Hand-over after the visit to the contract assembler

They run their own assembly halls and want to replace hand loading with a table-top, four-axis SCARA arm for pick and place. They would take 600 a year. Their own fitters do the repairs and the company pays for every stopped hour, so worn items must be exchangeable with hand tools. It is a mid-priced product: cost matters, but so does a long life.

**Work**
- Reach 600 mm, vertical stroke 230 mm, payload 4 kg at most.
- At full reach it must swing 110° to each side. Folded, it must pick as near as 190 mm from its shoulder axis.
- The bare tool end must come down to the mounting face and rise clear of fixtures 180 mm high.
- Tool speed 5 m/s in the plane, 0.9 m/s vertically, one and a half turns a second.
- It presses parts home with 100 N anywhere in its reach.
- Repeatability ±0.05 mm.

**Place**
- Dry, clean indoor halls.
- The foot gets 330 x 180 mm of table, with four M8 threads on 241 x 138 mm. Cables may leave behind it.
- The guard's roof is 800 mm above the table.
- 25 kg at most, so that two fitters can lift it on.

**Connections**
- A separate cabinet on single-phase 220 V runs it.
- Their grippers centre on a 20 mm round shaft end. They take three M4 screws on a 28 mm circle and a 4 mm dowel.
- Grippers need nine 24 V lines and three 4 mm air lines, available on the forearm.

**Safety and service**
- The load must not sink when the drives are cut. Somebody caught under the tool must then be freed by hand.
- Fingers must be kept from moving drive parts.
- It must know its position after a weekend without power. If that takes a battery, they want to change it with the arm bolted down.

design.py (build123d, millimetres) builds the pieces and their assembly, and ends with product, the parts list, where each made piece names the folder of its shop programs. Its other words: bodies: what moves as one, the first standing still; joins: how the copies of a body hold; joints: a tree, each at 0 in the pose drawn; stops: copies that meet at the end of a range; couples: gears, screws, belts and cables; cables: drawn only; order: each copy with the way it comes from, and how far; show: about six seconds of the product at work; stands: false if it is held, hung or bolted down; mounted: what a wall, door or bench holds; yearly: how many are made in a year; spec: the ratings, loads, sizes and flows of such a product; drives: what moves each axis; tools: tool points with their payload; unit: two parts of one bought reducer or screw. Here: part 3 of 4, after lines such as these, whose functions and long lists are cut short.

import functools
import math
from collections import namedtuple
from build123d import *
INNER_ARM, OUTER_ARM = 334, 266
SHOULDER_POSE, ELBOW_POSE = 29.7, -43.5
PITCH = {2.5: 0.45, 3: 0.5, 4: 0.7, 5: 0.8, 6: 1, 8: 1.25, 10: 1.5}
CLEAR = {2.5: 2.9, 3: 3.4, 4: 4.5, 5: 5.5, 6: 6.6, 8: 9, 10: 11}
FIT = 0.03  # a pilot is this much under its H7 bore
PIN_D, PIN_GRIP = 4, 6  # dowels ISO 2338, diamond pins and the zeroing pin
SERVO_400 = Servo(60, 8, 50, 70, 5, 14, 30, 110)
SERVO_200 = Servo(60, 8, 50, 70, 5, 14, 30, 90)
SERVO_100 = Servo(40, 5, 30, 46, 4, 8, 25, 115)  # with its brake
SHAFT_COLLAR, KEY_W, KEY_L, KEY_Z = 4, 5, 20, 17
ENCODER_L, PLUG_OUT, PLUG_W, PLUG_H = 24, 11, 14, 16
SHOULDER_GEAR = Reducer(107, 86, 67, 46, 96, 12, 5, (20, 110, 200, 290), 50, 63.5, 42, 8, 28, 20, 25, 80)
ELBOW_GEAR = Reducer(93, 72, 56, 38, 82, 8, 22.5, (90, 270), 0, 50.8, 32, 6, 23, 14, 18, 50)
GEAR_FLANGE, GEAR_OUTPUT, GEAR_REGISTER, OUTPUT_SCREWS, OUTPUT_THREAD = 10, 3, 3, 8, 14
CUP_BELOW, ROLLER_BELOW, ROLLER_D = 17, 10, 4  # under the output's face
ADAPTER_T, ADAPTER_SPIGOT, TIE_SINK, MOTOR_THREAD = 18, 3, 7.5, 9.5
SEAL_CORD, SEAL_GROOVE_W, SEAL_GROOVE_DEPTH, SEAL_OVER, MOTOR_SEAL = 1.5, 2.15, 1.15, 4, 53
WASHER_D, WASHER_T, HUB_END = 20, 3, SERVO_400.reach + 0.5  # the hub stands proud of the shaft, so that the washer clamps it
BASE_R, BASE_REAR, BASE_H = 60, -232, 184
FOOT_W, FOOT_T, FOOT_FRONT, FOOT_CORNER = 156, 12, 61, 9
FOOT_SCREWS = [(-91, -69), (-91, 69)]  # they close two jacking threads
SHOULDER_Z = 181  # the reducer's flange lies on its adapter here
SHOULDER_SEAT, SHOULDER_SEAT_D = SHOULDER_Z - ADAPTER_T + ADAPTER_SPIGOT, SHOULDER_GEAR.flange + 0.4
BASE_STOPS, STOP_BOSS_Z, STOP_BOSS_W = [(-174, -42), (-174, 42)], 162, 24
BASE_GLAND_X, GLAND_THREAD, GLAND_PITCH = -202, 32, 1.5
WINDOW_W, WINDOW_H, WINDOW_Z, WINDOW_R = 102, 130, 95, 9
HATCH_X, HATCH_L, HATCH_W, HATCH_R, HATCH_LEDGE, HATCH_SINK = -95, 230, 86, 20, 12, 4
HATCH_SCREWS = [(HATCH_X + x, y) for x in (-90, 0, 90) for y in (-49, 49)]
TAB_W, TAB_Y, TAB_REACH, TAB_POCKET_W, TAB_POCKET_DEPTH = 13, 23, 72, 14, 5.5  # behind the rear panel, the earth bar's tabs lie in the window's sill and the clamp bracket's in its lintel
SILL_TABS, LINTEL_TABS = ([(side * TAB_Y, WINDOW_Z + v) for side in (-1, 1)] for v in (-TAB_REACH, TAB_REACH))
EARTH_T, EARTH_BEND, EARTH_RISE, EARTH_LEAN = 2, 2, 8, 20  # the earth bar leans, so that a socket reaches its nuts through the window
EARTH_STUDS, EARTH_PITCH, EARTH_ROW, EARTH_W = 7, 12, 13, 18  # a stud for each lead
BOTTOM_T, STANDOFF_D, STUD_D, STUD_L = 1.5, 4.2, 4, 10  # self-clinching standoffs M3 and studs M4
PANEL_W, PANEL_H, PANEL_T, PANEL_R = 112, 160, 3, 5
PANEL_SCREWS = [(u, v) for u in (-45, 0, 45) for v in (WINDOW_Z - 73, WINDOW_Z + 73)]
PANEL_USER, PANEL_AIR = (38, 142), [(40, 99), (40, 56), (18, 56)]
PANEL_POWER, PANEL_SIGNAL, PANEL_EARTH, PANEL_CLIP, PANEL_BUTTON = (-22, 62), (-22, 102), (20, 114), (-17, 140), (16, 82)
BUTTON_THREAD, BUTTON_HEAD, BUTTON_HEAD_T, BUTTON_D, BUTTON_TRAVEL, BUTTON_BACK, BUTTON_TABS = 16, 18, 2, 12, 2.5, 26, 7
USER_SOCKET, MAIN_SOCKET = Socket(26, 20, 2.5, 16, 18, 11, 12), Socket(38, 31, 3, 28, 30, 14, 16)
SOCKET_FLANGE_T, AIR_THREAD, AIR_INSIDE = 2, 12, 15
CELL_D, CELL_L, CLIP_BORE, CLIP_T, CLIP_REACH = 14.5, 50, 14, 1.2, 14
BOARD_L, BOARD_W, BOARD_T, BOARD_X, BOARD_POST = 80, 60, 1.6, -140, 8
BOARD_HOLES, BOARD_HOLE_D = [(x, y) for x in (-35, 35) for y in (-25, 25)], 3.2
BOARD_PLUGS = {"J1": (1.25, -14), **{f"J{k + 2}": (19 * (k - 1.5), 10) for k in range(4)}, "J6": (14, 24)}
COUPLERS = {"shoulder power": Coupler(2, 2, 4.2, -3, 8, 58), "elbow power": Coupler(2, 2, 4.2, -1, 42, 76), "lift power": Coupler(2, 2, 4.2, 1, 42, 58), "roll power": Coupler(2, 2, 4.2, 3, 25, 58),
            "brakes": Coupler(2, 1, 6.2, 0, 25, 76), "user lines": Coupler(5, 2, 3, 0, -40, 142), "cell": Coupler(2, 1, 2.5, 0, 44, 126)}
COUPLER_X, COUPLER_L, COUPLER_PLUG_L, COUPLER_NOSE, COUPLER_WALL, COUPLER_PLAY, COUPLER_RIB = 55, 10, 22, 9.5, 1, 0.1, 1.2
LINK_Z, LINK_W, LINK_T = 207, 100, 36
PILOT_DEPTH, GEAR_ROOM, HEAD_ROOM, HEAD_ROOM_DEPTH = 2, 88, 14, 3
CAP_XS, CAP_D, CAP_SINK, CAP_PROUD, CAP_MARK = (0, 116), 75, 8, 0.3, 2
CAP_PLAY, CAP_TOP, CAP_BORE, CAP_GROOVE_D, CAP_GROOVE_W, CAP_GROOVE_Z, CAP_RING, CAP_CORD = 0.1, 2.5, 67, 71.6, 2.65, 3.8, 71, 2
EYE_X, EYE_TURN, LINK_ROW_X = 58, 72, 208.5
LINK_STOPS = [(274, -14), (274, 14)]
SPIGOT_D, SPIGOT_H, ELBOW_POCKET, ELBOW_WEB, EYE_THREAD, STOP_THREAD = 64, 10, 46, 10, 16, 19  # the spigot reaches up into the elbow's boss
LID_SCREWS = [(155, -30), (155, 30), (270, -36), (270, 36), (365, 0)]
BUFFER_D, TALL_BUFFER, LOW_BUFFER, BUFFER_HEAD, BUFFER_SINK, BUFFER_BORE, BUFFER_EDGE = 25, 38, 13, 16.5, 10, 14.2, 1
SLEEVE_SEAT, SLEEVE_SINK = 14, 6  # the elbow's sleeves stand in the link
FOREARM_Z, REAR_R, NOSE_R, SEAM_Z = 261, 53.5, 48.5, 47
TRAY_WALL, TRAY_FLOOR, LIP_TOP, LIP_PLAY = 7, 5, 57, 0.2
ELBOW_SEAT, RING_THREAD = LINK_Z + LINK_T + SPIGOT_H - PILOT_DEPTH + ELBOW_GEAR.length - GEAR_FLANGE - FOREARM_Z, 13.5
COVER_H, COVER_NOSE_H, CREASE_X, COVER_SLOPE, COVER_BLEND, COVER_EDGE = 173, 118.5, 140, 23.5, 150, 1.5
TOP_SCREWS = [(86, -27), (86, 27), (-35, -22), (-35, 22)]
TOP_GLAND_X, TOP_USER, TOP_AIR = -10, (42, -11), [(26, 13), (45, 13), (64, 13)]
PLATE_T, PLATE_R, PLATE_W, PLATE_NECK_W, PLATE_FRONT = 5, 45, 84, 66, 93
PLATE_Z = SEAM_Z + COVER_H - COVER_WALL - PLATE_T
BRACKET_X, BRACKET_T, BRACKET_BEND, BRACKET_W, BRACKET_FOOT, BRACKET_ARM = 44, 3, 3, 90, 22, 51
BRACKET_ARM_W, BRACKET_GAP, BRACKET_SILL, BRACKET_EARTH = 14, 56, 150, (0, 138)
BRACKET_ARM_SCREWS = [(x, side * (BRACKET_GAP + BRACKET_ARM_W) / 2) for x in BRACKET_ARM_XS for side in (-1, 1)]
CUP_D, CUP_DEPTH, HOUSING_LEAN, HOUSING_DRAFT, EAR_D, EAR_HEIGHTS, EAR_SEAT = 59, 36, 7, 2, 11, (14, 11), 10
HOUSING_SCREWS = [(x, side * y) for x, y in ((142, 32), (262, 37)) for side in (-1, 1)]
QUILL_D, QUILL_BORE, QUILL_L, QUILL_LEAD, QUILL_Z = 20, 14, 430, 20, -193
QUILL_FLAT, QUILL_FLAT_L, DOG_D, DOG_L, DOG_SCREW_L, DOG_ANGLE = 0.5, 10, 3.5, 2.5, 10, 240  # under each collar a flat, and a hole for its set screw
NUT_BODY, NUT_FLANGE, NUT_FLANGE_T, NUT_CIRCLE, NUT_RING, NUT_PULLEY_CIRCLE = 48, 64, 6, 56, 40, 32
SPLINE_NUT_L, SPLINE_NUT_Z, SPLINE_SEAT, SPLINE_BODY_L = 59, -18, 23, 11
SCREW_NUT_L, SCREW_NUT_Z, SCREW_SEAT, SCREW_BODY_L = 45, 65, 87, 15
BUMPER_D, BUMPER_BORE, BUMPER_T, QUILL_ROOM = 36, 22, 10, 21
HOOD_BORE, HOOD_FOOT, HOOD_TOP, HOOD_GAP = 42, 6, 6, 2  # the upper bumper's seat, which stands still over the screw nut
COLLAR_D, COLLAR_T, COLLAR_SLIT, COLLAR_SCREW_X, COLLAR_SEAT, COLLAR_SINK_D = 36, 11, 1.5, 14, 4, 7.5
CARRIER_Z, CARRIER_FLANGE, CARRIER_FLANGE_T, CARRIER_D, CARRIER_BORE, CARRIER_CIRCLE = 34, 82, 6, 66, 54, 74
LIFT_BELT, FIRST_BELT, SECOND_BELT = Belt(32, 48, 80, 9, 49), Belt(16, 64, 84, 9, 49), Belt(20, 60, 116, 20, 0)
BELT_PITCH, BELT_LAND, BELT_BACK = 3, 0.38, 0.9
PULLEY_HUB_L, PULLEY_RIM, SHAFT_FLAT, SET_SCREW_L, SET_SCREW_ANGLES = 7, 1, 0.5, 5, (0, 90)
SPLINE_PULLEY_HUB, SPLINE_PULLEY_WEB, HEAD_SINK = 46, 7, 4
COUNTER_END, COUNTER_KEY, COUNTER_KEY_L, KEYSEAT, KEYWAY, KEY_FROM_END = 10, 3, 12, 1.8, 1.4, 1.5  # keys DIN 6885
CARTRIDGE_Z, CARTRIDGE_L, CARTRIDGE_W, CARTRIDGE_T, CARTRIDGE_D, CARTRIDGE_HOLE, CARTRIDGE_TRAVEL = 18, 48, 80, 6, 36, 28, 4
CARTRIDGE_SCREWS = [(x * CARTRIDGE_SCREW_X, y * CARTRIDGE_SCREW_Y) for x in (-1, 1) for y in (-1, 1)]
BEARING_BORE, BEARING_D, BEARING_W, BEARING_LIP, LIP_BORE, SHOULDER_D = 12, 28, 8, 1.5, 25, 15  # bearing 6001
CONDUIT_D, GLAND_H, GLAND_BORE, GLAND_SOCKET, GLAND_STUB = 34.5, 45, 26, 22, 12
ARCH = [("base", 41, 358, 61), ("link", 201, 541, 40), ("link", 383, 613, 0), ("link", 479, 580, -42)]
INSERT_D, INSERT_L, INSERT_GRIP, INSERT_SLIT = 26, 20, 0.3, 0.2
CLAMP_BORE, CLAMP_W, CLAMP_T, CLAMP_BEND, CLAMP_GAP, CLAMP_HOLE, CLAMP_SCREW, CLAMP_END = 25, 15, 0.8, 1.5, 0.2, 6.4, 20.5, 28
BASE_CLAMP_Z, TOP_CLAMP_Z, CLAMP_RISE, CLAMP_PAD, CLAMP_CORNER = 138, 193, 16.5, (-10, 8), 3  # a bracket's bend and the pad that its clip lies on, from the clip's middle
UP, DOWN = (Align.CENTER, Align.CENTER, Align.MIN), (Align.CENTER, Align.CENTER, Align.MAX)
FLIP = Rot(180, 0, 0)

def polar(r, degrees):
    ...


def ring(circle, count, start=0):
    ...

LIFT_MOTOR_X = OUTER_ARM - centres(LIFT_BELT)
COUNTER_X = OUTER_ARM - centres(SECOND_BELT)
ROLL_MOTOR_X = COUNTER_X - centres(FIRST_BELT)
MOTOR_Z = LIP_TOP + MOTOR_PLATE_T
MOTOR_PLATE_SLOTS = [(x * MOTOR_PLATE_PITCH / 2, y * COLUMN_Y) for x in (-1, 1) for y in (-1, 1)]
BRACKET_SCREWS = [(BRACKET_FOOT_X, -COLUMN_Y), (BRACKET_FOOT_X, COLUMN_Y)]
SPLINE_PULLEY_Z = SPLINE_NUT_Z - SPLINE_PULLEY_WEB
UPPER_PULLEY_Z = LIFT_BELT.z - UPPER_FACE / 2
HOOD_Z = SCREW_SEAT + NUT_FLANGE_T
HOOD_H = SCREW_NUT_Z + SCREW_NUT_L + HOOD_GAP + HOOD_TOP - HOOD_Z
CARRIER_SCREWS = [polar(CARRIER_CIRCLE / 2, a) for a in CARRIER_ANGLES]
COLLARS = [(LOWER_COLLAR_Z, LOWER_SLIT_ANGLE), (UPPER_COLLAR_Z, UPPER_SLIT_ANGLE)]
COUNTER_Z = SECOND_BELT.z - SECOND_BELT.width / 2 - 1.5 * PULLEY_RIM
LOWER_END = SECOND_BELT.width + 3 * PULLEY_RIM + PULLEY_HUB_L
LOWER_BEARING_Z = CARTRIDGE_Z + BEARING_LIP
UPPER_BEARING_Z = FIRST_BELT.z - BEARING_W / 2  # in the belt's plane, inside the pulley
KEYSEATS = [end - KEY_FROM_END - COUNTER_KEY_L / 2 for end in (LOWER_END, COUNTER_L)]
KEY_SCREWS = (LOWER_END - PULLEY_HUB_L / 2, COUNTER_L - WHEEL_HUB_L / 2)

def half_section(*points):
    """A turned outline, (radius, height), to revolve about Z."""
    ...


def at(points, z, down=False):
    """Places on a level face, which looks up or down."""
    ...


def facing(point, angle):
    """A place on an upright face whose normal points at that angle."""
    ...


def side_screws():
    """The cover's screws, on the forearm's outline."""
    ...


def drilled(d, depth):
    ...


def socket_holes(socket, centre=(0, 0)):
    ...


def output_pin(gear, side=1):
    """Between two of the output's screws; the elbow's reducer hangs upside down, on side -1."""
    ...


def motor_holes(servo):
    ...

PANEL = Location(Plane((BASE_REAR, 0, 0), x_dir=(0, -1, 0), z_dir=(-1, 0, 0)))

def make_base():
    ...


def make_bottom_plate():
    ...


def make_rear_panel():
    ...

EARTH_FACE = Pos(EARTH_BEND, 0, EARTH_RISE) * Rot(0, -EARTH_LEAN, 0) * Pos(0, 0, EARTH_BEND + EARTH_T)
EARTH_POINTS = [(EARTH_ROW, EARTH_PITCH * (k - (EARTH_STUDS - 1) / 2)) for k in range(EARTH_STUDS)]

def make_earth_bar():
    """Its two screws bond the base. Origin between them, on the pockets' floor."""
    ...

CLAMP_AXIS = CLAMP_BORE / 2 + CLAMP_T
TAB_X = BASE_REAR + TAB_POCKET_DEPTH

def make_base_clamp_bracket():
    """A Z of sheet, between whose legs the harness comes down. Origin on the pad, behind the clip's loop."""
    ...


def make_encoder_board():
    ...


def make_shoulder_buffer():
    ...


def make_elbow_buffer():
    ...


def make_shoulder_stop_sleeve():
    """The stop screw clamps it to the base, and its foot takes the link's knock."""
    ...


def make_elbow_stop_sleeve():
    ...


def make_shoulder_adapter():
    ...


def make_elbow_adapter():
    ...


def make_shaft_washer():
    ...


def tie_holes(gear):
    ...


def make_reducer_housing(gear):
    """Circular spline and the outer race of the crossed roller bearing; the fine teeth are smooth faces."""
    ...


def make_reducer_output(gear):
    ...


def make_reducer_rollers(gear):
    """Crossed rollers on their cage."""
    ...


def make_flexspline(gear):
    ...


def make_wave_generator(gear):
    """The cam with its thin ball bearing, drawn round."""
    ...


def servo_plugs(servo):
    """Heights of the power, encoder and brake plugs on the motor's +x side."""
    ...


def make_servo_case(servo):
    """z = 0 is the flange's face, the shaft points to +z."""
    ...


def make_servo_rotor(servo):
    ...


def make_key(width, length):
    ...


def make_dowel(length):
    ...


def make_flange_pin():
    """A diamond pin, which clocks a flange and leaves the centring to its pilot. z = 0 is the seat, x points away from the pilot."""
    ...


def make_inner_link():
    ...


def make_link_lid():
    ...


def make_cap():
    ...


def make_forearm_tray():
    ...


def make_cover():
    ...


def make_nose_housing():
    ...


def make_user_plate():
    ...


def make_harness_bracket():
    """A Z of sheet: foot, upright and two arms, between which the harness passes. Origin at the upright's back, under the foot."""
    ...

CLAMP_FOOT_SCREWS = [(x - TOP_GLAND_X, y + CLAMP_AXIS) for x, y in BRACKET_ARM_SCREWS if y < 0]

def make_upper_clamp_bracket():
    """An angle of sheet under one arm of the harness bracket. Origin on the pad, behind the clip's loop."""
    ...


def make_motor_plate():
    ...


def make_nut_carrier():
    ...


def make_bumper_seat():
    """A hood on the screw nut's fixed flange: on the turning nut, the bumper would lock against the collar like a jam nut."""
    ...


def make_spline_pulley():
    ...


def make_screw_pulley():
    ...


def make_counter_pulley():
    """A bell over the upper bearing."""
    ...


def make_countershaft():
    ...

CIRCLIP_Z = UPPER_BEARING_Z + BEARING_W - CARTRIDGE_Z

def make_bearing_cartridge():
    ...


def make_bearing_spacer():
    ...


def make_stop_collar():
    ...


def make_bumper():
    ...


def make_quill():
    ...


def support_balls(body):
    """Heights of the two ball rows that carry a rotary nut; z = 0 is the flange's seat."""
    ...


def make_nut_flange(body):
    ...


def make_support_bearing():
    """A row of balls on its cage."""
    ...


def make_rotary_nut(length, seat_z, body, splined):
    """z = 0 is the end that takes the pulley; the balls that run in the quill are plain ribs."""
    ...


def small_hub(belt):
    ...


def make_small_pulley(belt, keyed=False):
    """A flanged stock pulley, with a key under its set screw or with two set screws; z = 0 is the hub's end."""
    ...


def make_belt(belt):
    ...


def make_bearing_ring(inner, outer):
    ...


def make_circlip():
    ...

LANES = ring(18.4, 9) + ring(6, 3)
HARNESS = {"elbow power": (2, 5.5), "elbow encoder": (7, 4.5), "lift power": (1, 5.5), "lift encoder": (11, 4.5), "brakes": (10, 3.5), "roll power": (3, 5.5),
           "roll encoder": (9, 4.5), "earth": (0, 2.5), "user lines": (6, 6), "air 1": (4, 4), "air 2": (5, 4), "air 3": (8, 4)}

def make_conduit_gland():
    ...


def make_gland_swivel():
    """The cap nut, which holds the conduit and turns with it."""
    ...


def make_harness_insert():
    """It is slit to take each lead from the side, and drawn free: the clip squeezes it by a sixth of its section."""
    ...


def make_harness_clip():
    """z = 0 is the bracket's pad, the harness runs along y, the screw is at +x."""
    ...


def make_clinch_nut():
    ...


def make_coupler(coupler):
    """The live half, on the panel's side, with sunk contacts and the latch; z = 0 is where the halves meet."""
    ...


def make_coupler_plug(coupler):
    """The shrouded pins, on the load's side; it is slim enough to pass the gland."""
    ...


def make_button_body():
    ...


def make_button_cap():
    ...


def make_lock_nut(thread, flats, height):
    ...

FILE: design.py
def make_socket(socket):
    top = SOCKET_FLANGE_T + socket.front
    with BuildPart() as shell:
        with BuildSketch():
            RectangleRounded(socket.flange, socket.flange, 3)
            with Locations(socket_holes(socket)):
                Circle(CLEAR[socket.screw] / 2, mode=Mode.SUBTRACT)
        extrude(amount=SOCKET_FLANGE_T)
        Cylinder(socket.thread / 2, top, align=UP)
        Cylinder(socket.body / 2, socket.back, align=DOWN)
        with Locations((0, 0, top)):
            drilled(socket.body - 2, socket.front - 2)
        with Locations((0, 0, SOCKET_FLANGE_T + 2)):  # pins and key
            with Locations(ring(socket.body * 0.55, socket.body // 2), (0, 0)):
                Cylinder(0.6, 5, align=UP)
            with Locations((socket.body / 2 - 1, 0)):
                Box(1.6, 1.6, socket.front - 3, align=UP)
    return shell.part


USER_PLUG_Z, USER_PLUG_L, BOOT_L = 6, 36, 21


def make_user_plug():
    with BuildPart() as plug:
        revolve(half_section((USER_SOCKET.thread / 2, 0), (10.5, 0), (10.5, 11), (9, 12), (9, 18), (7.2, 30), (8.5, 30.5), (8.5, USER_PLUG_L - 0.5), (8, USER_PLUG_L), (0, USER_PLUG_L),
                             (0, SOCKET_FLANGE_T + USER_SOCKET.front - USER_PLUG_Z), (USER_SOCKET.thread / 2, SOCKET_FLANGE_T + USER_SOCKET.front - USER_PLUG_Z)), Axis.Z)
        with Locations((0, 0, 2)):  # knurl of the coupling ring
            with PolarLocations(10.5, 36):
                Box(0.6, 0.7, 8, align=UP, mode=Mode.SUBTRACT)
        clamp = [facing((x, -6.5, USER_PLUG_L - 3), -90) for x in (-6.8, 6.8)]
        with Locations(clamp):  # ears of the cable clamp
            Cylinder(2.4, 13, align=DOWN)
        with Locations([place * Pos(0, 0, 1.2) for place in clamp] + [facing((*polar(9.4, -30), 15), -30)]):  # its screws, and the one that locks the shell
            Cylinder(1.7, 1.2, align=DOWN)
            Box(0.5, 3.4, 0.5, align=DOWN, mode=Mode.SUBTRACT)
    return plug.part


def make_plug_boot():
    with BuildPart() as boot:
        Cylinder(5, BOOT_L, align=UP)
        Hole(3.5)
    return boot.part


AIR_OUTSIDE = 9


def make_air_fitting():
    with BuildPart() as fitting:
        with BuildSketch():
            RegularPolygon(7, 6, major_radius=False, rotation=30)
        extrude(amount=4)
        Cylinder(AIR_THREAD / 2 - 0.5, AIR_OUTSIDE, align=UP)
        Cylinder(AIR_THREAD / 2, AIR_INSIDE, align=DOWN)
        Hole(2.05)
        with Locations((0, 0, AIR_OUTSIDE)):
            drilled(6.4, 4)
        with Locations((0, 0, AIR_OUTSIDE - 3)):  # the collar's barb sits here
            drilled(7.2, 1)
    return fitting.part


def make_release_collar():
    with BuildPart() as collar:
        revolve(half_section((2.05, -4), (3.6, -4), (3.6, -3), (3.2, -3), (3.2, 1.5), (4.8, 1.5), (4.8, 3), (4, 3.8), (2.05, 3.8)), Axis.Z)
    return collar.part


CELL_Z = CLIP_BORE / 2 + CLIP_T


def make_cell():
    with BuildPart() as cell:
        Cylinder(CELL_D / 2, CELL_L)
        fillet(cell.edges().filter_by(GeomType.CIRCLE), 1)
    return cell.part


def make_cell_clip():
    """z = 0 is the panel, the screw is at the origin, the loop lies along x; it is drawn free, and the cell spreads it."""
    with BuildPart() as clip:
        with BuildSketch(Plane.YZ):
            with Locations((CLIP_REACH, CELL_Z)):
                Circle(CELL_Z)
            with Locations((-5, 0)):
                Rectangle(CLIP_REACH + 5, 2 * CLIP_T, align=Align.MIN)
            with Locations((CLIP_REACH, CELL_Z)):
                Circle(CLIP_BORE / 2, mode=Mode.SUBTRACT)
        extrude(amount=5, both=True)
        Hole(4.3 / 2)
    return clip.part


TERMINAL_T, TERMINAL_L = 0.75, 11


def make_ring_terminal():
    with BuildPart() as terminal:
        with BuildSketch():
            Circle(4)
            Rectangle(7, 2.8, align=(Align.MIN, Align.CENTER))
            Circle(4.3 / 2, mode=Mode.SUBTRACT)
        extrude(amount=TERMINAL_T)
        with BuildSketch(Plane.YZ.offset(TERMINAL_L)):
            with Locations((0, 1.9)):
                Circle(1.85)
        extrude(amount=-5)
    return terminal.part


def make_eyebolt():
    with BuildPart() as bolt:
        Cylinder(4, 13, align=DOWN)
        Cylinder(10, 2.7, align=UP)
        with Locations((0, 0, 2.7)):
            Cone(9.8, 2.2, 3.3, align=UP)
        with Locations(Location((0, 0, 18), (90, 0, 0))):
            Torus(14, 3.6)
    return bolt.part


@functools.cache
def make_cap_screw(d, length):
    head, key = {2.5: (4.5, 2), 3: (5.5, 2.5), 4: (7, 3), 5: (8.5, 4), 6: (10, 5), 8: (13, 6), 10: (16, 8)}[d]
    with BuildPart() as screw:
        revolve(half_section((0, -length), (0.4 * d, -length), (d / 2, 0.1 * d - length), (d / 2, 0), (head / 2, 0), (head / 2, 0.9 * d), (head / 2 - 0.1 * d, d), (0, d)), Axis.Z)
        with BuildSketch(Plane.XY.offset(d)):
            RegularPolygon(key / 2, 6, major_radius=False)
        extrude(amount=-0.55 * d, mode=Mode.SUBTRACT)
    return screw.part


@functools.cache
def make_button_screw(d, length):
    head, height, key = 1.9 * d, 0.55 * d, {2.5: 1.5, 3: 2, 4: 2.5}[d]
    with BuildPart() as screw:
        with BuildSketch(Plane.XZ):
            with BuildLine():
                Polyline((0.39 * d, height), (0, height), (0, -length), (0.4 * d, -length), (d / 2, 0.1 * d - length), (d / 2, 0), (head / 2, 0), (head / 2, 0.15 * height))
                RadiusArc((head / 2, 0.15 * height), (0.39 * d, height), -1.1 * d)
            make_face()
        revolve(axis=Axis.Z)
        with BuildSketch(Plane.XY.offset(height)):
            RegularPolygon(key / 2, 6, major_radius=False)
        extrude(amount=-0.6 * height, mode=Mode.SUBTRACT)
    return screw.part


@functools.cache
def make_set_screw(length):
    with BuildPart() as screw:
        Cylinder(2, length, align=DOWN)
        chamfer(screw.edges().sort_by(Axis.Z)[0], 0.45)
        with BuildSketch():
            RegularPolygon(1, 6, major_radius=False)
        extrude(amount=-2, mode=Mode.SUBTRACT)
    return screw.part


def make_dog_screw():
    """z = 0 is the shoulder behind the dog."""
    with BuildPart() as screw:
        Cylinder(5 / 2, DOG_SCREW_L - DOG_L, align=UP)
        Cylinder((DOG_D - FIT) / 2, DOG_L, align=DOWN)
        chamfer(screw.edges().sort_by(Axis.Z)[0], 0.3)
        with BuildSketch(Plane.XY.offset(DOG_SCREW_L - DOG_L)):
            RegularPolygon(1.25, 6, major_radius=False)
        extrude(amount=-3, mode=Mode.SUBTRACT)
    return screw.part


SPRING_WASHER_OD, SPRING_WASHER_S, SPRING_WASHER_B = 7.6, 0.9, 1.5  # DIN 127 B M4, pressed flat


def make_spring_washer():
    with BuildPart() as washer:
        Cylinder(SPRING_WASHER_OD / 2, SPRING_WASHER_S, align=UP)
        Hole(SPRING_WASHER_OD / 2 - SPRING_WASHER_B)
        with Locations(Location((SPRING_WASHER_OD / 2, 0, SPRING_WASHER_S / 2), (30, 0, 0))):  # the slanting split
            Box(SPRING_WASHER_OD / 2, 0.28, 4 * SPRING_WASHER_S, mode=Mode.SUBTRACT)
    return washer.part


def make_stud():
    with BuildPart() as stud:
        Cylinder(STUD_D / 2, STUD_L, align=UP)
        chamfer(stud.edges().sort_by(Axis.Z)[-1], 0.45)
    return stud.part


@functools.cache
def make_sleeve(bore, outside, height):
    with BuildPart() as sleeve:
        Cylinder(outside / 2, height, align=UP)
        Hole(bore / 2)
    return sleeve.part


@functools.cache
def make_o_ring(bore, cord):
    with BuildPart() as seal:
        Torus((bore + cord) / 2, cord / 2)
    return seal.part


# ---------------------------------------------------------------- where everything stands

LINK = Rot(0, 0, SHOULDER_POSE) * Pos(0, 0, LINK_Z)
FOREARM = LINK * Pos(INNER_ARM, 0, FOREARM_Z - LINK_Z) * Rot(0, 0, ELBOW_POSE)
QUILL, COUNTER = FOREARM * Pos(OUTER_ARM, 0, 0), FOREARM * Pos(COUNTER_X, 0, 0)
SHOULDER, ELBOW = Pos(0, 0, SHOULDER_Z), FOREARM * Pos(0, 0, ELBOW_SEAT + GEAR_FLANGE) * FLIP
SHOULDER_OUT, ELBOW_OUT = SHOULDER * Rot(0, 0, SHOULDER_POSE), ELBOW * Rot(0, 0, ELBOW_POSE)
SHOULDER_IN, ELBOW_IN = SHOULDER * Rot(0, 0, 180), ELBOW * Rot(0, 0, 180)  # both motors' plugs look to the rear, where a hand reaches them
SHOULDER_MOTOR, ELBOW_MOTOR = SHOULDER_IN * Pos(0, 0, -ADAPTER_T), ELBOW_IN * Pos(0, 0, -ADAPTER_T)
LIFT, ROLL = FOREARM * Pos(LIFT_MOTOR_X, 0, 0), FOREARM * Pos(ROLL_MOTOR_X, 0, 0)
LIFT_MOTOR, ROLL_MOTOR = LIFT * Pos(0, 0, MOTOR_Z) * Rot(0, 180, 0), ROLL * Pos(0, 0, MOTOR_Z) * FLIP
MOTOR_PULLEY_Z = LIFT_BELT.z - LIFT_BELT.width / 2 - 1.5 * PULLEY_RIM - PULLEY_HUB_L
LOWER_COLLAR, UPPER_COLLAR = (QUILL * Pos(0, 0, z) * Rot(0, 0, slit) for z, slit in COLLARS)
PLATE, OUTSIDE, INSIDE = FOREARM * Pos(0, 0, PLATE_Z + PLATE_T), PANEL * Pos(0, 0, PANEL_T), Rot(0, 180, 0)
BASE_GLAND, TOP_GLAND = Pos(BASE_GLAND_X, 0, BASE_H), PLATE * Pos(TOP_GLAND_X, 0, 0)
ARCH_WAY = TOP_GLAND.position - BASE_GLAND.position

ARCH_PLANE = Pos(BASE_GLAND_X, 0, 0) * Rot(0, 0, math.degrees(math.atan2(ARCH_WAY.Y, ARCH_WAY.X)))
ARCH_SPAN = math.hypot(ARCH_WAY.X, ARCH_WAY.Y)
INSERTS = [ARCH_PLANE * Pos(0, 0, BASE_CLAMP_Z), ARCH_PLANE * Pos(ARCH_SPAN, 0, FOREARM_Z + TOP_CLAMP_Z) * INSIDE]
BASE_CLAMP, TOP_CLAMP = Pos(BASE_GLAND_X + CLAMP_AXIS, 0, BASE_CLAMP_Z), FOREARM * Pos(TOP_GLAND_X, -CLAMP_AXIS, TOP_CLAMP_Z)
CLAMPS = [BASE_CLAMP * Rot(0, -90, 0) * Rot(0, 0, 90), TOP_CLAMP * Rot(-90, 0, 0)]
CLAMP_SCREWS = [place * Pos(CLAMP_SCREW, 0, 2 * CLAMP_T + CLAMP_GAP) for place in CLAMPS]
CLAMP_BRACKET_SCREWS = [PANEL * Pos(u, v, BRACKET_T - TAB_POCKET_DEPTH) for u, v in LINTEL_TABS] + [TOP_CLAMP * place for place in at(CLAMP_FOOT_SCREWS, CLAMP_RISE - BRACKET_T, down=True)]
FREE_ARM_SCREWS = [(x, y) for x, y in BRACKET_ARM_SCREWS if y > 0]
FLANGE_PINS = [frame * Rot(0, 0, gear.pin_angle) * Pos(gear.circle / 2, 0, z)
               for frame, gear, z in ((Location(), SHOULDER_GEAR, SHOULDER_SEAT), (Location(), SHOULDER_GEAR, SHOULDER_Z), (FOREARM, ELBOW_GEAR, ELBOW_SEAT))]
USER_PORTS = [OUTSIDE * Pos(*PANEL_USER), PLATE * Pos(*TOP_USER)]
MAIN_PORTS = [OUTSIDE * Pos(*PANEL_POWER), OUTSIDE * Pos(*PANEL_SIGNAL)]
AIR_PORTS = [(OUTSIDE * Pos(*p), PANEL_T) for p in PANEL_AIR] + [(PLATE * Pos(*p), PLATE_T) for p in TOP_AIR]
EARTH_BAR = Pos(TAB_X, 0, WINDOW_Z - TAB_REACH)
EARTHS = [PANEL * Pos(*PANEL_EARTH) * FLIP, FOREARM * facing((BRACKET_X + BRACKET_T, *BRACKET_EARTH), 0) * Rot(0, 0, -90), *[EARTH_BAR * EARTH_FACE * Pos(*point) for point in EARTH_POINTS]]
EARTH_WALLS, EARTH_SCREWS = [PANEL_T, BRACKET_T] + [EARTH_T] * EARTH_STUDS, [PANEL * Pos(u, v, EARTH_T - TAB_POCKET_DEPTH) for u, v in SILL_TABS]
CLIP, BOARD, BUTTON = PANEL * Pos(*PANEL_CLIP) * FLIP, Pos(BOARD_X, 0, HATCH_SINK - BOTTOM_T + BOARD_POST), OUTSIDE * Pos(*PANEL_BUTTON)
MATED = {name: facing((BASE_REAR + COUPLER_X + COUPLER_L, coupler.y, coupler.z), 0) * Rot(0, 0, 180) for name, coupler in COUPLERS.items()}  # latches up
WASHER_M4, WASHER_M6, WASHER_M8, SEAL_Z = 0.8, 1.6, 1.6, SEAL_CORD / 2 - SEAL_GROOVE_DEPTH
KEY_SCREW = facing((COUNTER_END / 2 - KEYSEAT + COUNTER_KEY + SET_SCREW_L, 0, 0), 0)
FLAT_SCREWS = [facing((*polar(SERVO_100.shaft / 2 - SHAFT_FLAT + SET_SCREW_L, a), MOTOR_PULLEY_Z + PULLEY_HUB_L / 2), a) for a in SET_SCREW_ANGLES]
TENSIONERS = [motor * Pos(x, y, MOTOR_Z) for motor in (LIFT, ROLL) for x, y in MOTOR_PLATE_SLOTS] + [COUNTER * Pos(x, y, CARTRIDGE_Z + CARTRIDGE_T) for x, y in CARTRIDGE_SCREWS]
DRIVES = [(SHOULDER_GEAR, SHOULDER, SHOULDER_IN, SHOULDER_MOTOR), (ELBOW_GEAR, ELBOW, ELBOW_IN, ELBOW_MOTOR)]

if __name__ == "__main__":
    cap, collar, bumper, motor_plate, shaft_washer, key = make_cap(), make_stop_collar(), make_bumper(), make_motor_plate(), make_shaft_washer(), make_key(KEY_W, KEY_L)
    tall_buffer, low_buffer, gland, terminal = make_shoulder_buffer(), make_elbow_buffer(), make_conduit_gland(), make_ring_terminal()
    user_socket, main_socket, plug, boot = make_socket(USER_SOCKET), make_socket(MAIN_SOCKET), make_user_plug(), make_plug_boot()
    stud, nut, spring_washer, insert = make_stud(), make_lock_nut(STUD_D, 7, 3.2), make_spring_washer(), make_harness_insert()
    tall_sleeve, low_sleeve = make_shoulder_stop_sleeve(), make_elbow_stop_sleeve()
    fitting, release, fitting_nut = make_air_fitting(), make_release_collar(), make_lock_nut(AIR_THREAD, 14, 3)
    inner_ring, outer_ring, support = make_bearing_ring(BEARING_BORE, 17.1), make_bearing_ring(17.2, BEARING_D), make_support_bearing()
    swivel, dowel, dog_screw, small_key = make_gland_swivel(), make_dowel(2 * PIN_GRIP), make_dog_screw(), make_key(COUNTER_KEY, COUNTER_KEY_L)
    pin, clip, clinch_nut = make_flange_pin(), make_harness_clip(), make_clinch_nut()
    assembly = Compound(children=[
        Location() * make_base(),  # Base-1
        *[Pos(x, y, FOOT_T) * make_sleeve(8.4, 16, WASHER_M8) for x, y in FOOT_SCREWS],  # Foot washer
        *[Pos(x, y, FOOT_T + WASHER_M8) * make_cap_screw(8, 12) for x, y in FOOT_SCREWS],  # Foot screw
        *[Pos(x, y, BASE_H) * tall_sleeve for x, y in BASE_STOPS],  # Shoulder stop sleeve
        *[Pos(x, y, BASE_H) * tall_buffer for x, y in BASE_STOPS],  # Shoulder buffer
        *[Pos(x, y, BASE_H + TALL_BUFFER - BUFFER_SINK) * make_cap_screw(10, 45) for x, y in BASE_STOPS],  # Shoulder stop screw
        Pos(0, 0, HATCH_SINK - BOTTOM_T) * make_bottom_plate(),  # Bottom plate-1
        *[place * make_button_screw(4, 8) for place in at(HATCH_SCREWS, HATCH_SINK - BOTTOM_T, down=True)],  # Bottom screw
        *[BOARD * Pos(x, y, -BOARD_POST) * make_sleeve(3, STANDOFF_D, BOARD_POST) for x, y in BOARD_HOLES],  # Standoff
        BOARD * make_encoder_board(),  # Encoder board-1
        *[BOARD * Pos(x, y, BOARD_T) * make_button_screw(3, 6) for x, y in BOARD_HOLES],  # Board screw
        PANEL * make_rear_panel(),  # Rear panel-1
        *[OUTSIDE * Pos(u, v) * make_button_screw(4, 10) for u, v in PANEL_SCREWS],  # Panel screw
        MAIN_PORTS[0] * main_socket,  # Power socket-1
        MAIN_PORTS[1] * main_socket,  # Signal socket-1
        *[port * Pos(x, y, SOCKET_FLANGE_T) * make_button_screw(3, 5) for port in MAIN_PORTS for x, y in socket_holes(MAIN_SOCKET)],  # Main socket screw
        *[port * user_socket for port in USER_PORTS],  # User socket
        *[port * Pos(x, y, SOCKET_FLANGE_T) * make_button_screw(2.5, 5) for port in USER_PORTS for x, y in socket_holes(USER_SOCKET)],  # User socket screw
        *[port * Pos(0, 0, USER_PLUG_Z) * plug for port in USER_PORTS],  # User plug
        *[port * Pos(0, 0, USER_PLUG_Z + USER_PLUG_L) * boot for port in USER_PORTS],  # Plug boot
        *[port * fitting for port, wall in AIR_PORTS],  # Air fitting
        *[port * Pos(0, 0, AIR_OUTSIDE) * release for port, wall in AIR_PORTS],  # Release collar
        *[port * Pos(0, 0, -wall - 3) * fitting_nut for port, wall in AIR_PORTS],  # Fitting nut
        BUTTON * make_button_body(),  # Release button body-1
        BUTTON * make_button_cap(),  # Release button-1
        BUTTON * Pos(0, 0, -PANEL_T - 3) * make_lock_nut(BUTTON_THREAD, 18, 3),  # Release button nut-1
        MATED["shoulder power"] * make_coupler(COUPLERS["shoulder power"]),  # Shoulder coupler-1
        MATED["shoulder power"] * make_coupler_plug(COUPLERS["shoulder power"]),  # Shoulder coupler plug-1
        MATED["elbow power"] * make_coupler(COUPLERS["elbow power"]),  # Elbow coupler-1
        MATED["elbow power"] * make_coupler_plug(COUPLERS["elbow power"]),  # Elbow coupler plug-1
        MATED["lift power"] * make_coupler(COUPLERS["lift power"]),  # Lift coupler-1
        MATED["lift power"] * make_coupler_plug(COUPLERS["lift power"]),  # Lift coupler plug-1
        MATED["roll power"] * make_coupler(COUPLERS["roll power"]),  # Roll coupler-1
        MATED["roll power"] * make_coupler_plug(COUPLERS["roll power"]),  # Roll coupler plug-1
        MATED["brakes"] * make_coupler(COUPLERS["brakes"]),  # Brake coupler-1
        MATED["brakes"] * make_coupler_plug(COUPLERS["brakes"]),  # Brake coupler plug-1
        MATED["user lines"] * make_coupler(COUPLERS["user lines"]),  # User coupler-1
        MATED["user lines"] * make_coupler_plug(COUPLERS["user lines"]),  # User coupler plug-1
        MATED["cell"] * make_coupler(COUPLERS["cell"]),  # Cell coupler-1
        MATED["cell"] * make_coupler_plug(COUPLERS["cell"]),  # Cell coupler plug-1
        EARTH_BAR * make_earth_bar(),  # Earth bar-1
        *[place * terminal for place in EARTHS],  # Earth terminal
        *[place * spring_washer for place in [earth * Pos(0, 0, TERMINAL_T) for earth in EARTHS] + EARTH_SCREWS],  # Spring washer
        *[place * Pos(0, 0, SPRING_WASHER_S) * make_button_screw(4, 10) for place in EARTH_SCREWS],  # Earth screw
        *[place * Pos(0, 0, -wall) * stud for place, wall in [*zip(EARTHS, EARTH_WALLS), (CLIP, PANEL_T)]],  # Stud
        *[place * nut for place in [earth * Pos(0, 0, TERMINAL_T + SPRING_WASHER_S) for earth in EARTHS] + [CLIP * Pos(0, 0, 2 * CLIP_T)]],  # Nut
        CLIP * make_cell_clip(),  # Cell clip-1
        CLIP * Pos(0, CLIP_REACH, CELL_Z) * Rot(0, 90, 0) * make_cell(),  # Encoder cell-1
        *[place * gland for place in (BASE_GLAND, TOP_GLAND)],  # Conduit gland
        *[place * swivel for place in (BASE_GLAND, TOP_GLAND)],  # Gland swivel
        TOP_GLAND * Pos(0, 0, -PLATE_T - 4) * make_lock_nut(GLAND_THREAD, 36, 4),  # Gland nut-1
        BASE_CLAMP * make_base_clamp_bracket(),  # Base clamp bracket-1
        TOP_CLAMP * make_upper_clamp_bracket(),  # Upper clamp bracket-1
        *[place * make_button_screw(4, 10) for place in CLAMP_BRACKET_SCREWS],  # Clamp bracket screw
        *[place * Pos(CLAMP_SCREW, 0, -BRACKET_T) * FLIP * clinch_nut for place in CLAMPS],  # Clinch nut
        *[place * insert for place in INSERTS],  # Harness insert
        *[place * clip for place in CLAMPS],  # Harness clip
        *[place * make_sleeve(6.4, 12, WASHER_M6) for place in CLAMP_SCREWS],  # Harness clip washer
        *[place * Pos(0, 0, WASHER_M6) * make_cap_screw(6, 12) for place in CLAMP_SCREWS],  # Harness clip screw
        *[place * pin for place in FLANGE_PINS],  # Flange pin
        SHOULDER * make_shoulder_adapter(),  # Shoulder adapter-1
        SHOULDER_MOTOR * make_servo_case(SERVO_400),  # Shoulder motor-1
        SHOULDER_MOTOR * make_servo_rotor(SERVO_400),  # Shoulder rotor-1
        SHOULDER * make_reducer_housing(SHOULDER_GEAR),  # Shoulder circular spline-1
        SHOULDER_OUT * make_reducer_output(SHOULDER_GEAR),  # Shoulder output flange-1
        SHOULDER_OUT * Pos(0, 0, SHOULDER_GEAR.length - ROLLER_BELOW) * make_reducer_rollers(SHOULDER_GEAR),  # Shoulder crossed rollers-1
        SHOULDER_OUT * make_flexspline(SHOULDER_GEAR),  # Shoulder flexspline-1
        SHOULDER_IN * make_wave_generator(SHOULDER_GEAR),  # Shoulder wave generator-1
        SHOULDER * Pos(0, 0, SEAL_Z) * make_o_ring(SHOULDER_GEAR.register + SEAL_OVER, SEAL_CORD),  # Shoulder adapter seal-1
        SHOULDER * Pos(0, 0, SHOULDER_GEAR.length + SEAL_Z) * make_o_ring(SHOULDER_GEAR.seal, SEAL_CORD),  # Shoulder output seal-1
        *[SHOULDER * place * make_cap_screw(5, 40) for place in at(ring(SHOULDER_GEAR.circle, SHOULDER_GEAR.screws, SHOULDER_GEAR.start), GEAR_FLANGE)],  # Shoulder ring screw
        ELBOW * make_elbow_adapter(),  # Elbow adapter-1
        ELBOW_MOTOR * make_servo_case(SERVO_200),  # Elbow motor-1
        ELBOW_MOTOR * make_servo_rotor(SERVO_200),  # Elbow rotor-1
        ELBOW * make_reducer_housing(ELBOW_GEAR),  # Elbow circular spline-1
        ELBOW_OUT * make_reducer_output(ELBOW_GEAR),  # Elbow output flange-1
        ELBOW_OUT * Pos(0, 0, ELBOW_GEAR.length - ROLLER_BELOW) * make_reducer_rollers(ELBOW_GEAR),  # Elbow crossed rollers-1
        ELBOW_OUT * make_flexspline(ELBOW_GEAR),  # Elbow flexspline-1
        ELBOW_IN * make_wave_generator(ELBOW_GEAR),  # Elbow wave generator-1
        ELBOW * Pos(0, 0, SEAL_Z) * make_o_ring(ELBOW_GEAR.register + SEAL_OVER, SEAL_CORD),  # Elbow adapter seal-1
        ELBOW * Pos(0, 0, ELBOW_GEAR.length + SEAL_Z) * make_o_ring(ELBOW_GEAR.seal, SEAL_CORD),  # Elbow output seal-1
        *[ELBOW * place * make_cap_screw(5, 40) for place in at(ring(ELBOW_GEAR.circle, ELBOW_GEAR.screws, ELBOW_GEAR.start), -ADAPTER_T, down=True)],  # Elbow ring screw
        *[motor * place * make_cap_screw(5, 16) for _, _, _, motor in DRIVES for place in at(motor_holes(SERVO_400), -SERVO_400.flange, down=True)],  # Large motor screw
        *[motor * Pos(0, 0, -SEAL_Z) * make_o_ring(MOTOR_SEAL, SEAL_CORD) for _, _, _, motor in DRIVES],  # Motor seal
        *[motor * facing((SERVO_400.shaft / 2 - 3, 0, KEY_Z), 0) * key for _, _, _, motor in DRIVES],  # Key
        *[motor * Pos(0, 0, HUB_END) * shaft_washer for _, _, _, motor in DRIVES],  # Shaft washer
        *[motor * Pos(0, 0, HUB_END + WASHER_T) * make_cap_screw(5, 12) for _, _, _, motor in DRIVES],  # Shaft screw
        *[flange * Pos(*polar(gear.circle / 2, a), TIE_SINK - ADAPTER_T) * FLIP * make_cap_screw(4, 20) for gear, flange, _, _ in DRIVES for a in gear.tie_angles],  # Adapter screw
        *[out * Pos(*output_pin(gear), gear.length - PIN_GRIP) * dowel for gear, out in ((SHOULDER_GEAR, SHOULDER_OUT), (ELBOW_GEAR, ELBOW_OUT))],  # Output dowel
        LINK * make_inner_link(),  # Inner link-1
        *[LINK * place * make_cap_screw(8, 16) for place in at(ring(SHOULDER_GEAR.out_circle, OUTPUT_SCREWS), LINK_T - CAP_SINK - HEAD_ROOM_DEPTH)],  # Shoulder output screw
        *[LINK * Pos(INNER_ARM, 0, 0) * place * make_cap_screw(6, 20) for place in at(ring(ELBOW_GEAR.out_circle, OUTPUT_SCREWS), LINK_T + SPIGOT_H - PILOT_DEPTH - ELBOW_WEB, down=True)],  # Elbow output screw
        *[LINK * Pos(x, 0, LINK_T - CAP_SINK) * cap for x in CAP_XS],  # Cap
        *[LINK * Pos(x, 0, LINK_T - CAP_SINK + CAP_GROOVE_Z) * make_o_ring(CAP_RING, CAP_CORD) for x in CAP_XS],  # Cap seal
        LINK * Pos(EYE_X, 0, LINK_T) * Rot(0, 0, EYE_TURN) * make_eyebolt(),  # Eyebolt-1
        *[LINK * Pos(x, y, LINK_T - SLEEVE_SINK) * low_sleeve for x, y in LINK_STOPS],  # Elbow stop sleeve
        *[LINK * Pos(x, y, LINK_T) * low_buffer for x, y in LINK_STOPS],  # Elbow buffer
        *[LINK * Pos(x, y, LINK_T + LOW_BUFFER - BUFFER_SINK) * make_cap_screw(10, 25) for x, y in LINK_STOPS],  # Elbow stop screw
        LINK * make_link_lid(),  # Link lid-1
        *[LINK * place * make_button_screw(4, 8) for place in at(LID_SCREWS, 0, down=True)],  # Lid screw
        FOREARM * make_forearm_tray(),  # Forearm tray-1
        QUILL * Pos(0, 0, QUILL_Z) * make_quill(),  # Quill-1
        QUILL * Pos(0, 0, SPLINE_SEAT) * make_nut_flange(SPLINE_BODY_L),  # Spline nut flange-1
        QUILL * Pos(0, 0, SPLINE_NUT_Z) * make_rotary_nut(SPLINE_NUT_L, SPLINE_SEAT - SPLINE_NUT_Z, SPLINE_BODY_L, True),  # Spline nut-1
        QUILL * Pos(0, 0, SCREW_SEAT) * make_nut_flange(SCREW_BODY_L),  # Screw nut flange-1
        QUILL * Pos(0, 0, SCREW_NUT_Z) * make_rotary_nut(SCREW_NUT_L, SCREW_SEAT - SCREW_NUT_Z, SCREW_BODY_L, False),  # Screw nut-1
        *[QUILL * Pos(0, 0, z + row) * support for z, body in ((SPLINE_SEAT, SPLINE_BODY_L), (SCREW_SEAT, SCREW_BODY_L)) for row in support_balls(body)],  # Support bearing
        *[QUILL * place * make_cap_screw(4, 14) for place in at(ring(NUT_CIRCLE, 6), SPLINE_SEAT + NUT_FLANGE_T)],  # Nut flange screw
        QUILL * Pos(0, 0, HOOD_Z) * make_bumper_seat(),  # Bumper seat-1
        *[QUILL * place * make_cap_screw(4, 20) for place in at(ring(NUT_CIRCLE, 6), HOOD_Z + HOOD_FOOT)],  # Bumper seat screw
        QUILL * Pos(0, 0, CARRIER_Z) * make_nut_carrier(),  # Nut carrier-1
        *[QUILL * place * make_cap_screw(4, 14) for place in at(CARRIER_SCREWS, CARRIER_Z + CARRIER_FLANGE_T)],  # Carrier screw
        QUILL * Pos(0, 0, SPLINE_PULLEY_Z) * make_spline_pulley(),  # Spline pulley-1
        *[QUILL * place * make_cap_screw(4, 10) for place in at(ring(NUT_PULLEY_CIRCLE, 4, 45), SPLINE_PULLEY_Z + HEAD_SINK, down=True)],  # Spline pulley screw
        QUILL * Pos(0, 0, UPPER_PULLEY_Z) * make_screw_pulley(),  # Screw pulley-1
        *[QUILL * place * make_cap_screw(4, 25) for place in at(ring(NUT_PULLEY_CIRCLE, 4, 45), UPPER_PULLEY_Z + HEAD_SINK, down=True)],  # Screw pulley screw
        *[QUILL * Pos(0, 0, z) * bumper for z in (SPLINE_PULLEY_Z - BUMPER_T, HOOD_Z + HOOD_H)],  # Bumper
        *[place * collar for place in (LOWER_COLLAR, UPPER_COLLAR)],  # Stop collar
        *[place * facing((COLLAR_SCREW_X, -COLLAR_SEAT, COLLAR_T / 2), -90) * make_cap_screw(4, 12) for place in (LOWER_COLLAR, UPPER_COLLAR)],  # Collar screw
        *[place * facing((*polar(QUILL_D / 2 - QUILL_FLAT, DOG_ANGLE), COLLAR_T / 2), DOG_ANGLE) * dog_screw for place in (LOWER_COLLAR, UPPER_COLLAR)],  # Collar dog screw
        COUNTER * Pos(0, 0, CARTRIDGE_Z) * make_bearing_cartridge(),  # Bearing cartridge-1
        COUNTER * Pos(0, 0, COUNTER_Z) * make_countershaft(),  # Countershaft-1
        *[COUNTER * Pos(0, 0, z) * inner_ring for z in (LOWER_BEARING_Z, UPPER_BEARING_Z)],  # Bearing inner ring
        *[COUNTER * Pos(0, 0, z) * outer_ring for z in (LOWER_BEARING_Z, UPPER_BEARING_Z)],  # Bearing outer ring
        COUNTER * Pos(0, 0, LOWER_BEARING_Z + BEARING_W) * make_bearing_spacer(),  # Bearing spacer-1
        COUNTER * Pos(0, 0, CARTRIDGE_Z + CIRCLIP_Z + 0.05) * make_circlip(),  # Circlip-1
        COUNTER * Pos(0, 0, UPPER_PULLEY_Z) * make_counter_pulley(),  # Counter pulley-1
        COUNTER * Pos(0, 0, COUNTER_Z + LOWER_END) * FLIP * make_small_pulley(SECOND_BELT, keyed=True),  # Counter pinion pulley-1
        *[COUNTER * facing((COUNTER_END / 2 - KEYSEAT, 0, COUNTER_Z + z), 0) * small_key for z in KEYSEATS],  # Countershaft key
        *[COUNTER * Pos(0, 0, COUNTER_Z + z) * KEY_SCREW * make_set_screw(SET_SCREW_L) for z in KEY_SCREWS],  # Set screw
        *[motor * Pos(0, 0, LIP_TOP) * motor_plate for motor in (LIFT, ROLL)],  # Motor plate
        LIFT_MOTOR * make_servo_case(SERVO_100),  # Lift motor-1
        LIFT * Pos(0, 0, MOTOR_Z) * FLIP * make_servo_rotor(SERVO_100),  # Lift rotor-1
        LIFT * Pos(0, 0, MOTOR_PULLEY_Z) * make_small_pulley(LIFT_BELT),  # Lift motor pulley-1
        ROLL_MOTOR * make_servo_case(SERVO_100),  # Roll motor-1
        ROLL_MOTOR * make_servo_rotor(SERVO_100),  # Roll rotor-1
        ROLL * Pos(0, 0, MOTOR_PULLEY_Z) * make_small_pulley(FIRST_BELT),  # Roll motor pulley-1
        *[motor * place * make_set_screw(SET_SCREW_L) for motor in (LIFT, ROLL) for place in FLAT_SCREWS],  # Set screw
        *[motor * place * make_cap_screw(4, 10) for motor in (LIFT_MOTOR, ROLL_MOTOR) for place in at(motor_holes(SERVO_100), -SERVO_100.flange, down=True)],  # Small motor screw
        *[place * make_sleeve(4.3, 9, WASHER_M4) for place in TENSIONERS],  # Slot washer
        *[place * Pos(0, 0, WASHER_M4) * make_cap_screw(4, 12) for place in TENSIONERS[:8]],  # Motor plate screw
        *[place * Pos(0, 0, WASHER_M4) * make_cap_screw(4, 14) for place in TENSIONERS[8:]],  # Cartridge screw
        LIFT * Pos(0, 0, LIFT_BELT.z) * make_belt(LIFT_BELT),  # Lift belt-1
        ROLL * Pos(0, 0, FIRST_BELT.z) * make_belt(FIRST_BELT),  # First roll belt-1
        COUNTER * Pos(0, 0, SECOND_BELT.z) * make_belt(SECOND_BELT),  # Second roll belt-1
        FOREARM * make_nose_housing(),  # Nose housing-1
        *[FOREARM * place * make_cap_screw(4, 16) for place in at(HOUSING_SCREWS, -EAR_SEAT, down=True)],  # Housing screw
        FOREARM * Pos(BRACKET_X, 0, LIP_TOP) * make_harness_bracket(),  # Harness bracket-1
        *[FOREARM * place * make_cap_screw(4, 10) for place in at(BRACKET_SCREWS, LIP_TOP + BRACKET_T)],  # Bracket screw

        FOREARM * Pos(0, 0, PLATE_Z) * make_user_plate(),  # User plate-1
        *[FOREARM * place * make_sleeve(4.3, 9, WASHER_M4) for place in at(FREE_ARM_SCREWS, PLATE_Z - BRACKET_T, down=True)],  # User plate washer
        *[FOREARM * place * make_button_screw(4, 8) for place in at(FREE_ARM_SCREWS, PLATE_Z - BRACKET_T - WASHER_M4, down=True)],  # User plate screw
        FOREARM * Pos(0, 0, SEAM_Z) * make_cover(),  # Cover-1
        *[FOREARM * place * make_button_screw(4, 8) for place in side_screws()],  # Side screw
        *[FOREARM * place * make_button_screw(4, 8) for place in at(TOP_SCREWS, SEAM_Z + COVER_H)],  # Top screw
    ])


# ---------------------------------------------------------------- the product


def spot(frame, *point):
    return [round(v, 3) for v in (frame * Pos(*point)).position]


def heading(frame, *way):
    return [round(v, 4) for v in ((frame * Pos(*way)).position - frame.position).normalized()]


def copies(name, *numbers):
    """Copies 1 to n, or first to last."""
    first, last = numbers if len(numbers) == 2 else (1, numbers[0])
    return [f"{name}-{k}" for k in range(first, last + 1)]


def one(*names):
    return [f"{name}-1" for name in names]


def thread(d, start, end, male=False, pitch=None):
    return {"male": male, "d": d, "pitch": pitch or PITCH[d], "from": list(start), "to": list(end)}


def made(folder, material, finish, **more):
    return {"folder": folder, "material": material, "finish": finish, **more}


def bought(name, material, finish, grams, threads=(), **more):
    return {"bought": name, "material": material, "finish": finish, "grams": grams, **({"threads": list(threads)} if threads else {}), **more}


def servo_pieces(axis, servo, name, grams):
    end_thread = [thread(5, (0, 0, servo.reach), (0, 0, servo.reach - 12))] * (servo.frame > 40)
    return {f"{axis} motor": bought(name, "aluminium", "black paint", 0.75 * grams), f"{axis} rotor": bought(name, "steel", "bright steel", 0.25 * grams, end_thread)}


def reducer_pieces(axis, gear, name, grams):
    ties = [thread(4, (x, y, 0), (x, y, GEAR_FLANGE)) for x, y in tie_holes(gear)]
    outputs = [thread(gear.out_screw, (x, y, gear.length), (x, y, gear.length - OUTPUT_THREAD)) for x, y in ring(gear.out_circle, OUTPUT_SCREWS)]
    shares = (("circular spline", 0.573, ties), ("output flange", 0.24, outputs), ("crossed rollers", 0.007, ()), ("flexspline", 0.05, ()), ("wave generator", 0.13, ()))
    return {f"{axis} {part}": bought(name, "alloy steel", "bright steel", round(share * grams), threads) for part, share, threads in shares}


def small_pulley(belt, grams, keyed=False):
    bore, inner, z = (COUNTER_END, COUNTER_END / 2 + KEYWAY, PULLEY_HUB_L / 2) if keyed else (SERVO_100.shaft, SERVO_100.shaft / 2, PULLEY_HUB_L / 2)
    sides = [thread(4, (*polar(inner, a), z), (*polar(small_hub(belt) / 2, a), z)) for a in SET_SCREW_ANGLES[:2 - keyed]]
    name = f"timing pulley 3GT, {belt.small} teeth, {belt.width} mm belt, bore {bore}"
    return bought(f"{name}, keyway {COUNTER_KEY}", "steel C45", "blackened steel", grams, sides) if keyed else bought(name, "aluminium 6061", "aluminium", grams, sides)


def toothed_belt(belt, grams):
    return bought(f"timing belt 3GT, {belt.width} wide, endless, {belt.teeth * BELT_PITCH} long, {belt.teeth} teeth", "rubber", "black rubber", grams, flexible=True)


def put(names, frame=None, way=(0, 0, 1), travel=60):
    return {"put": names if isinstance(names, list) else [names], "from": heading(frame or Location(), *way), "travel": travel}


def coupler_pieces(name, lead, rating, grams):
    coupler = COUPLERS[lead]
    unit = f"in-line connector, plug and socket, {coupler.pitch} pitch, {coupler.poles * coupler.rows} poles, {rating}, keyed and latched"
    return {f"{name} {half}": bought(unit, "PA6", "white plastic", grams) for half in ("coupler", "coupler plug")}


def drive_group(axis, n, gear, flange, motor, ties, pins=()):
    """Motor, adapter and reducer are joined on the bench; a pin clocks the shoulder's reducer before its adapter's screws go in."""
    out, back = (flange, (0, 0, 1)), (flange, (0, 0, -1))
    return {"group": f"{axis.lower()} drive", "steps": [
        {"put": one(f"{axis} motor", f"{axis} rotor")}, put(f"Key-{n}", motor, (1, 0, 0), 10), put(f"Motor seal-{n}", *out), put(f"{axis} adapter-1", *out),
        put(copies("Large motor screw", 4 * n - 3, 4 * n), *back, 120), *[put(pin, *out) for pin in pins],
        put(f"{axis} wave generator-1", *out), put(f"Shaft washer-{n}", *out), put(f"Shaft screw-{n}", *out), put(f"{axis} adapter seal-1", *out),
        put(one(f"{axis} circular spline", f"{axis} output flange", f"{axis} crossed rollers", f"{axis} flexspline"), *out), put(ties, *back, 30), put(f"{axis} output seal-1", *out)]}


def motor_group(axis, n):
    return {"group": f"{axis.lower()} drive", "steps": [
        {"put": [f"Motor plate-{n}"]}, put(one(f"{axis} motor", f"{axis} rotor")), put(copies("Small motor screw", 2 * n - 1, 2 * n), travel=130),
        put(f"{axis} motor pulley-1", way=BELOW), *[put(f"Set screw-{2 * n + k}", FOREARM, (*polar(1, a), 0), 15) for k, a in enumerate(SET_SCREW_ANGLES, 1)]]}


def port_steps(n, frame):
    """The user socket and three air fittings, on the rear panel (1) or the user plate (2)."""
    air = (3 * n - 2, 3 * n)
    return [put(f"User socket-{n}", frame), put(copies("User socket screw", 4 * n - 3, 4 * n), frame),
            *[put([f"Air fitting-{k}", f"Release collar-{k}"], frame) for k in range(air[0], air[1] + 1)], put(copies("Fitting nut", *air), frame, BELOW, 20)]


def clamp_steps(n):
    """The insert is laid round the leads, and the clip is sprung over it and drawn shut."""
    return [put(f"Harness {part}-{n}", CLAMPS[n - 1]) for part in ("insert", "clip", "clip washer", "clip screw")]


def earth_steps(first, last):
    return [put(copies(name, first, last), EARTHS[first - 1], travel=20) for name in ("Earth terminal", "Spring washer", "Nut")]


def stop(body, frame, point, way):
    return [body, spot(frame, *point), heading(frame, *way)]


def backward(station):
    body, point, way = station
    return [body, point, [-v for v in way]]


def laid(start, points, end, frame=Location()):
    """From where a lead leaves one end to where it leaves the other; it passes each point in the mean direction of the two stretches there."""
    places = [Vector(start[1]), *[(frame * Pos(*point)).position for point in points], Vector(end[1])]
    ways = [(b - a).normalized() + (c - b).normalized() for a, b, c in zip(places, places[1:], places[2:])]
    return [start, *[stop(start[0], Location(), place, way) for place, way in zip(places[1:], ways)], backward(end)]


def arch(lane, low, high):
    """Along the conduit, from that height in the base to that height in the forearm."""
    stations = [("base", 0, low, 90), ("base", 0, BASE_H + GLAND_H, 90), *ARCH, ("forearm", ARCH_SPAN, TOP_GLAND.position.Z + GLAND_H, -90), ("forearm", ARCH_SPAN, FOREARM_Z + high, -90)]
    return [stop(body, ARCH_PLANE * Pos(s, 0, z) * Rot(0, -slope, 0), (0, lane[1], -lane[0]), (1, 0, 0)) for body, s, z, slope in stations]


def on_panel(centre, depth, du=0, dv=0):
    return stop("base", OUTSIDE, (centre[0] + du, centre[1] + dv, -depth), BELOW)


def on_power(k):
    return on_panel(PANEL_POWER, MAIN_SOCKET.back, *ring(18, 7)[k])


def on_plate(centre, depth):
    return stop("forearm", PLATE, (*centre, -depth), BELOW)


def on_coupler(lead):
    return stop("base", MATED[lead], (0, 0, -COUPLER_L), BELOW)


def on_coupler_plug(lead, x=0, y=0):
    return stop("base", MATED[lead], (x, y, COUPLER_PLUG_L), ABOVE)


def on_board(plug):
    return stop("base", BOARD, (*BOARD_PLUGS[plug], BOARD_T), ABOVE)


def on_motor(body, motor, servo, k, side=0):
    """At the motor's power (0), encoder (1) or brake (2) plug, on its front or on a side."""
    point = (servo.frame / 2 + PLUG_OUT / 2, side * PLUG_W / 2) if side else (servo.frame / 2 + PLUG_OUT, 0)
    return stop(body, motor, (*point, servo_plugs(servo)[k]), (0, side, 0) if side else AHEAD)


def on_terminal(body, k):
    return stop(body, EARTHS[k], (TERMINAL_L, 0, 1.9), AHEAD)


def on_bar(lead):
    return on_terminal("base", 2 + BAR_LEADS.index(lead))


def in_base(lead, d, finish, start, end):
    return {"d": d, "finish": finish, "through": laid(start, BASE_WAYS[lead], end)}


def pigtail(lead, d, finish, start):
    """From the rear panel to a coupler."""
    return {"d": d, "finish": finish, "through": laid(start, [], on_coupler(lead))}


def harness(lead, finish, start, end):
    """Through both clamps."""
    lane, d = HARNESS[lead]
    first, *middle, last = arch(LANES[lane], BASE_CLAMP_Z - INSERT_L / 2, TOP_CLAMP_Z - INSERT_L / 2)
    return {"d": d, "finish": finish, "through": laid(start, BASE_WAYS[lead], backward(first)) + middle + laid(last, FOREARM_WAYS[lead], end, FOREARM)}
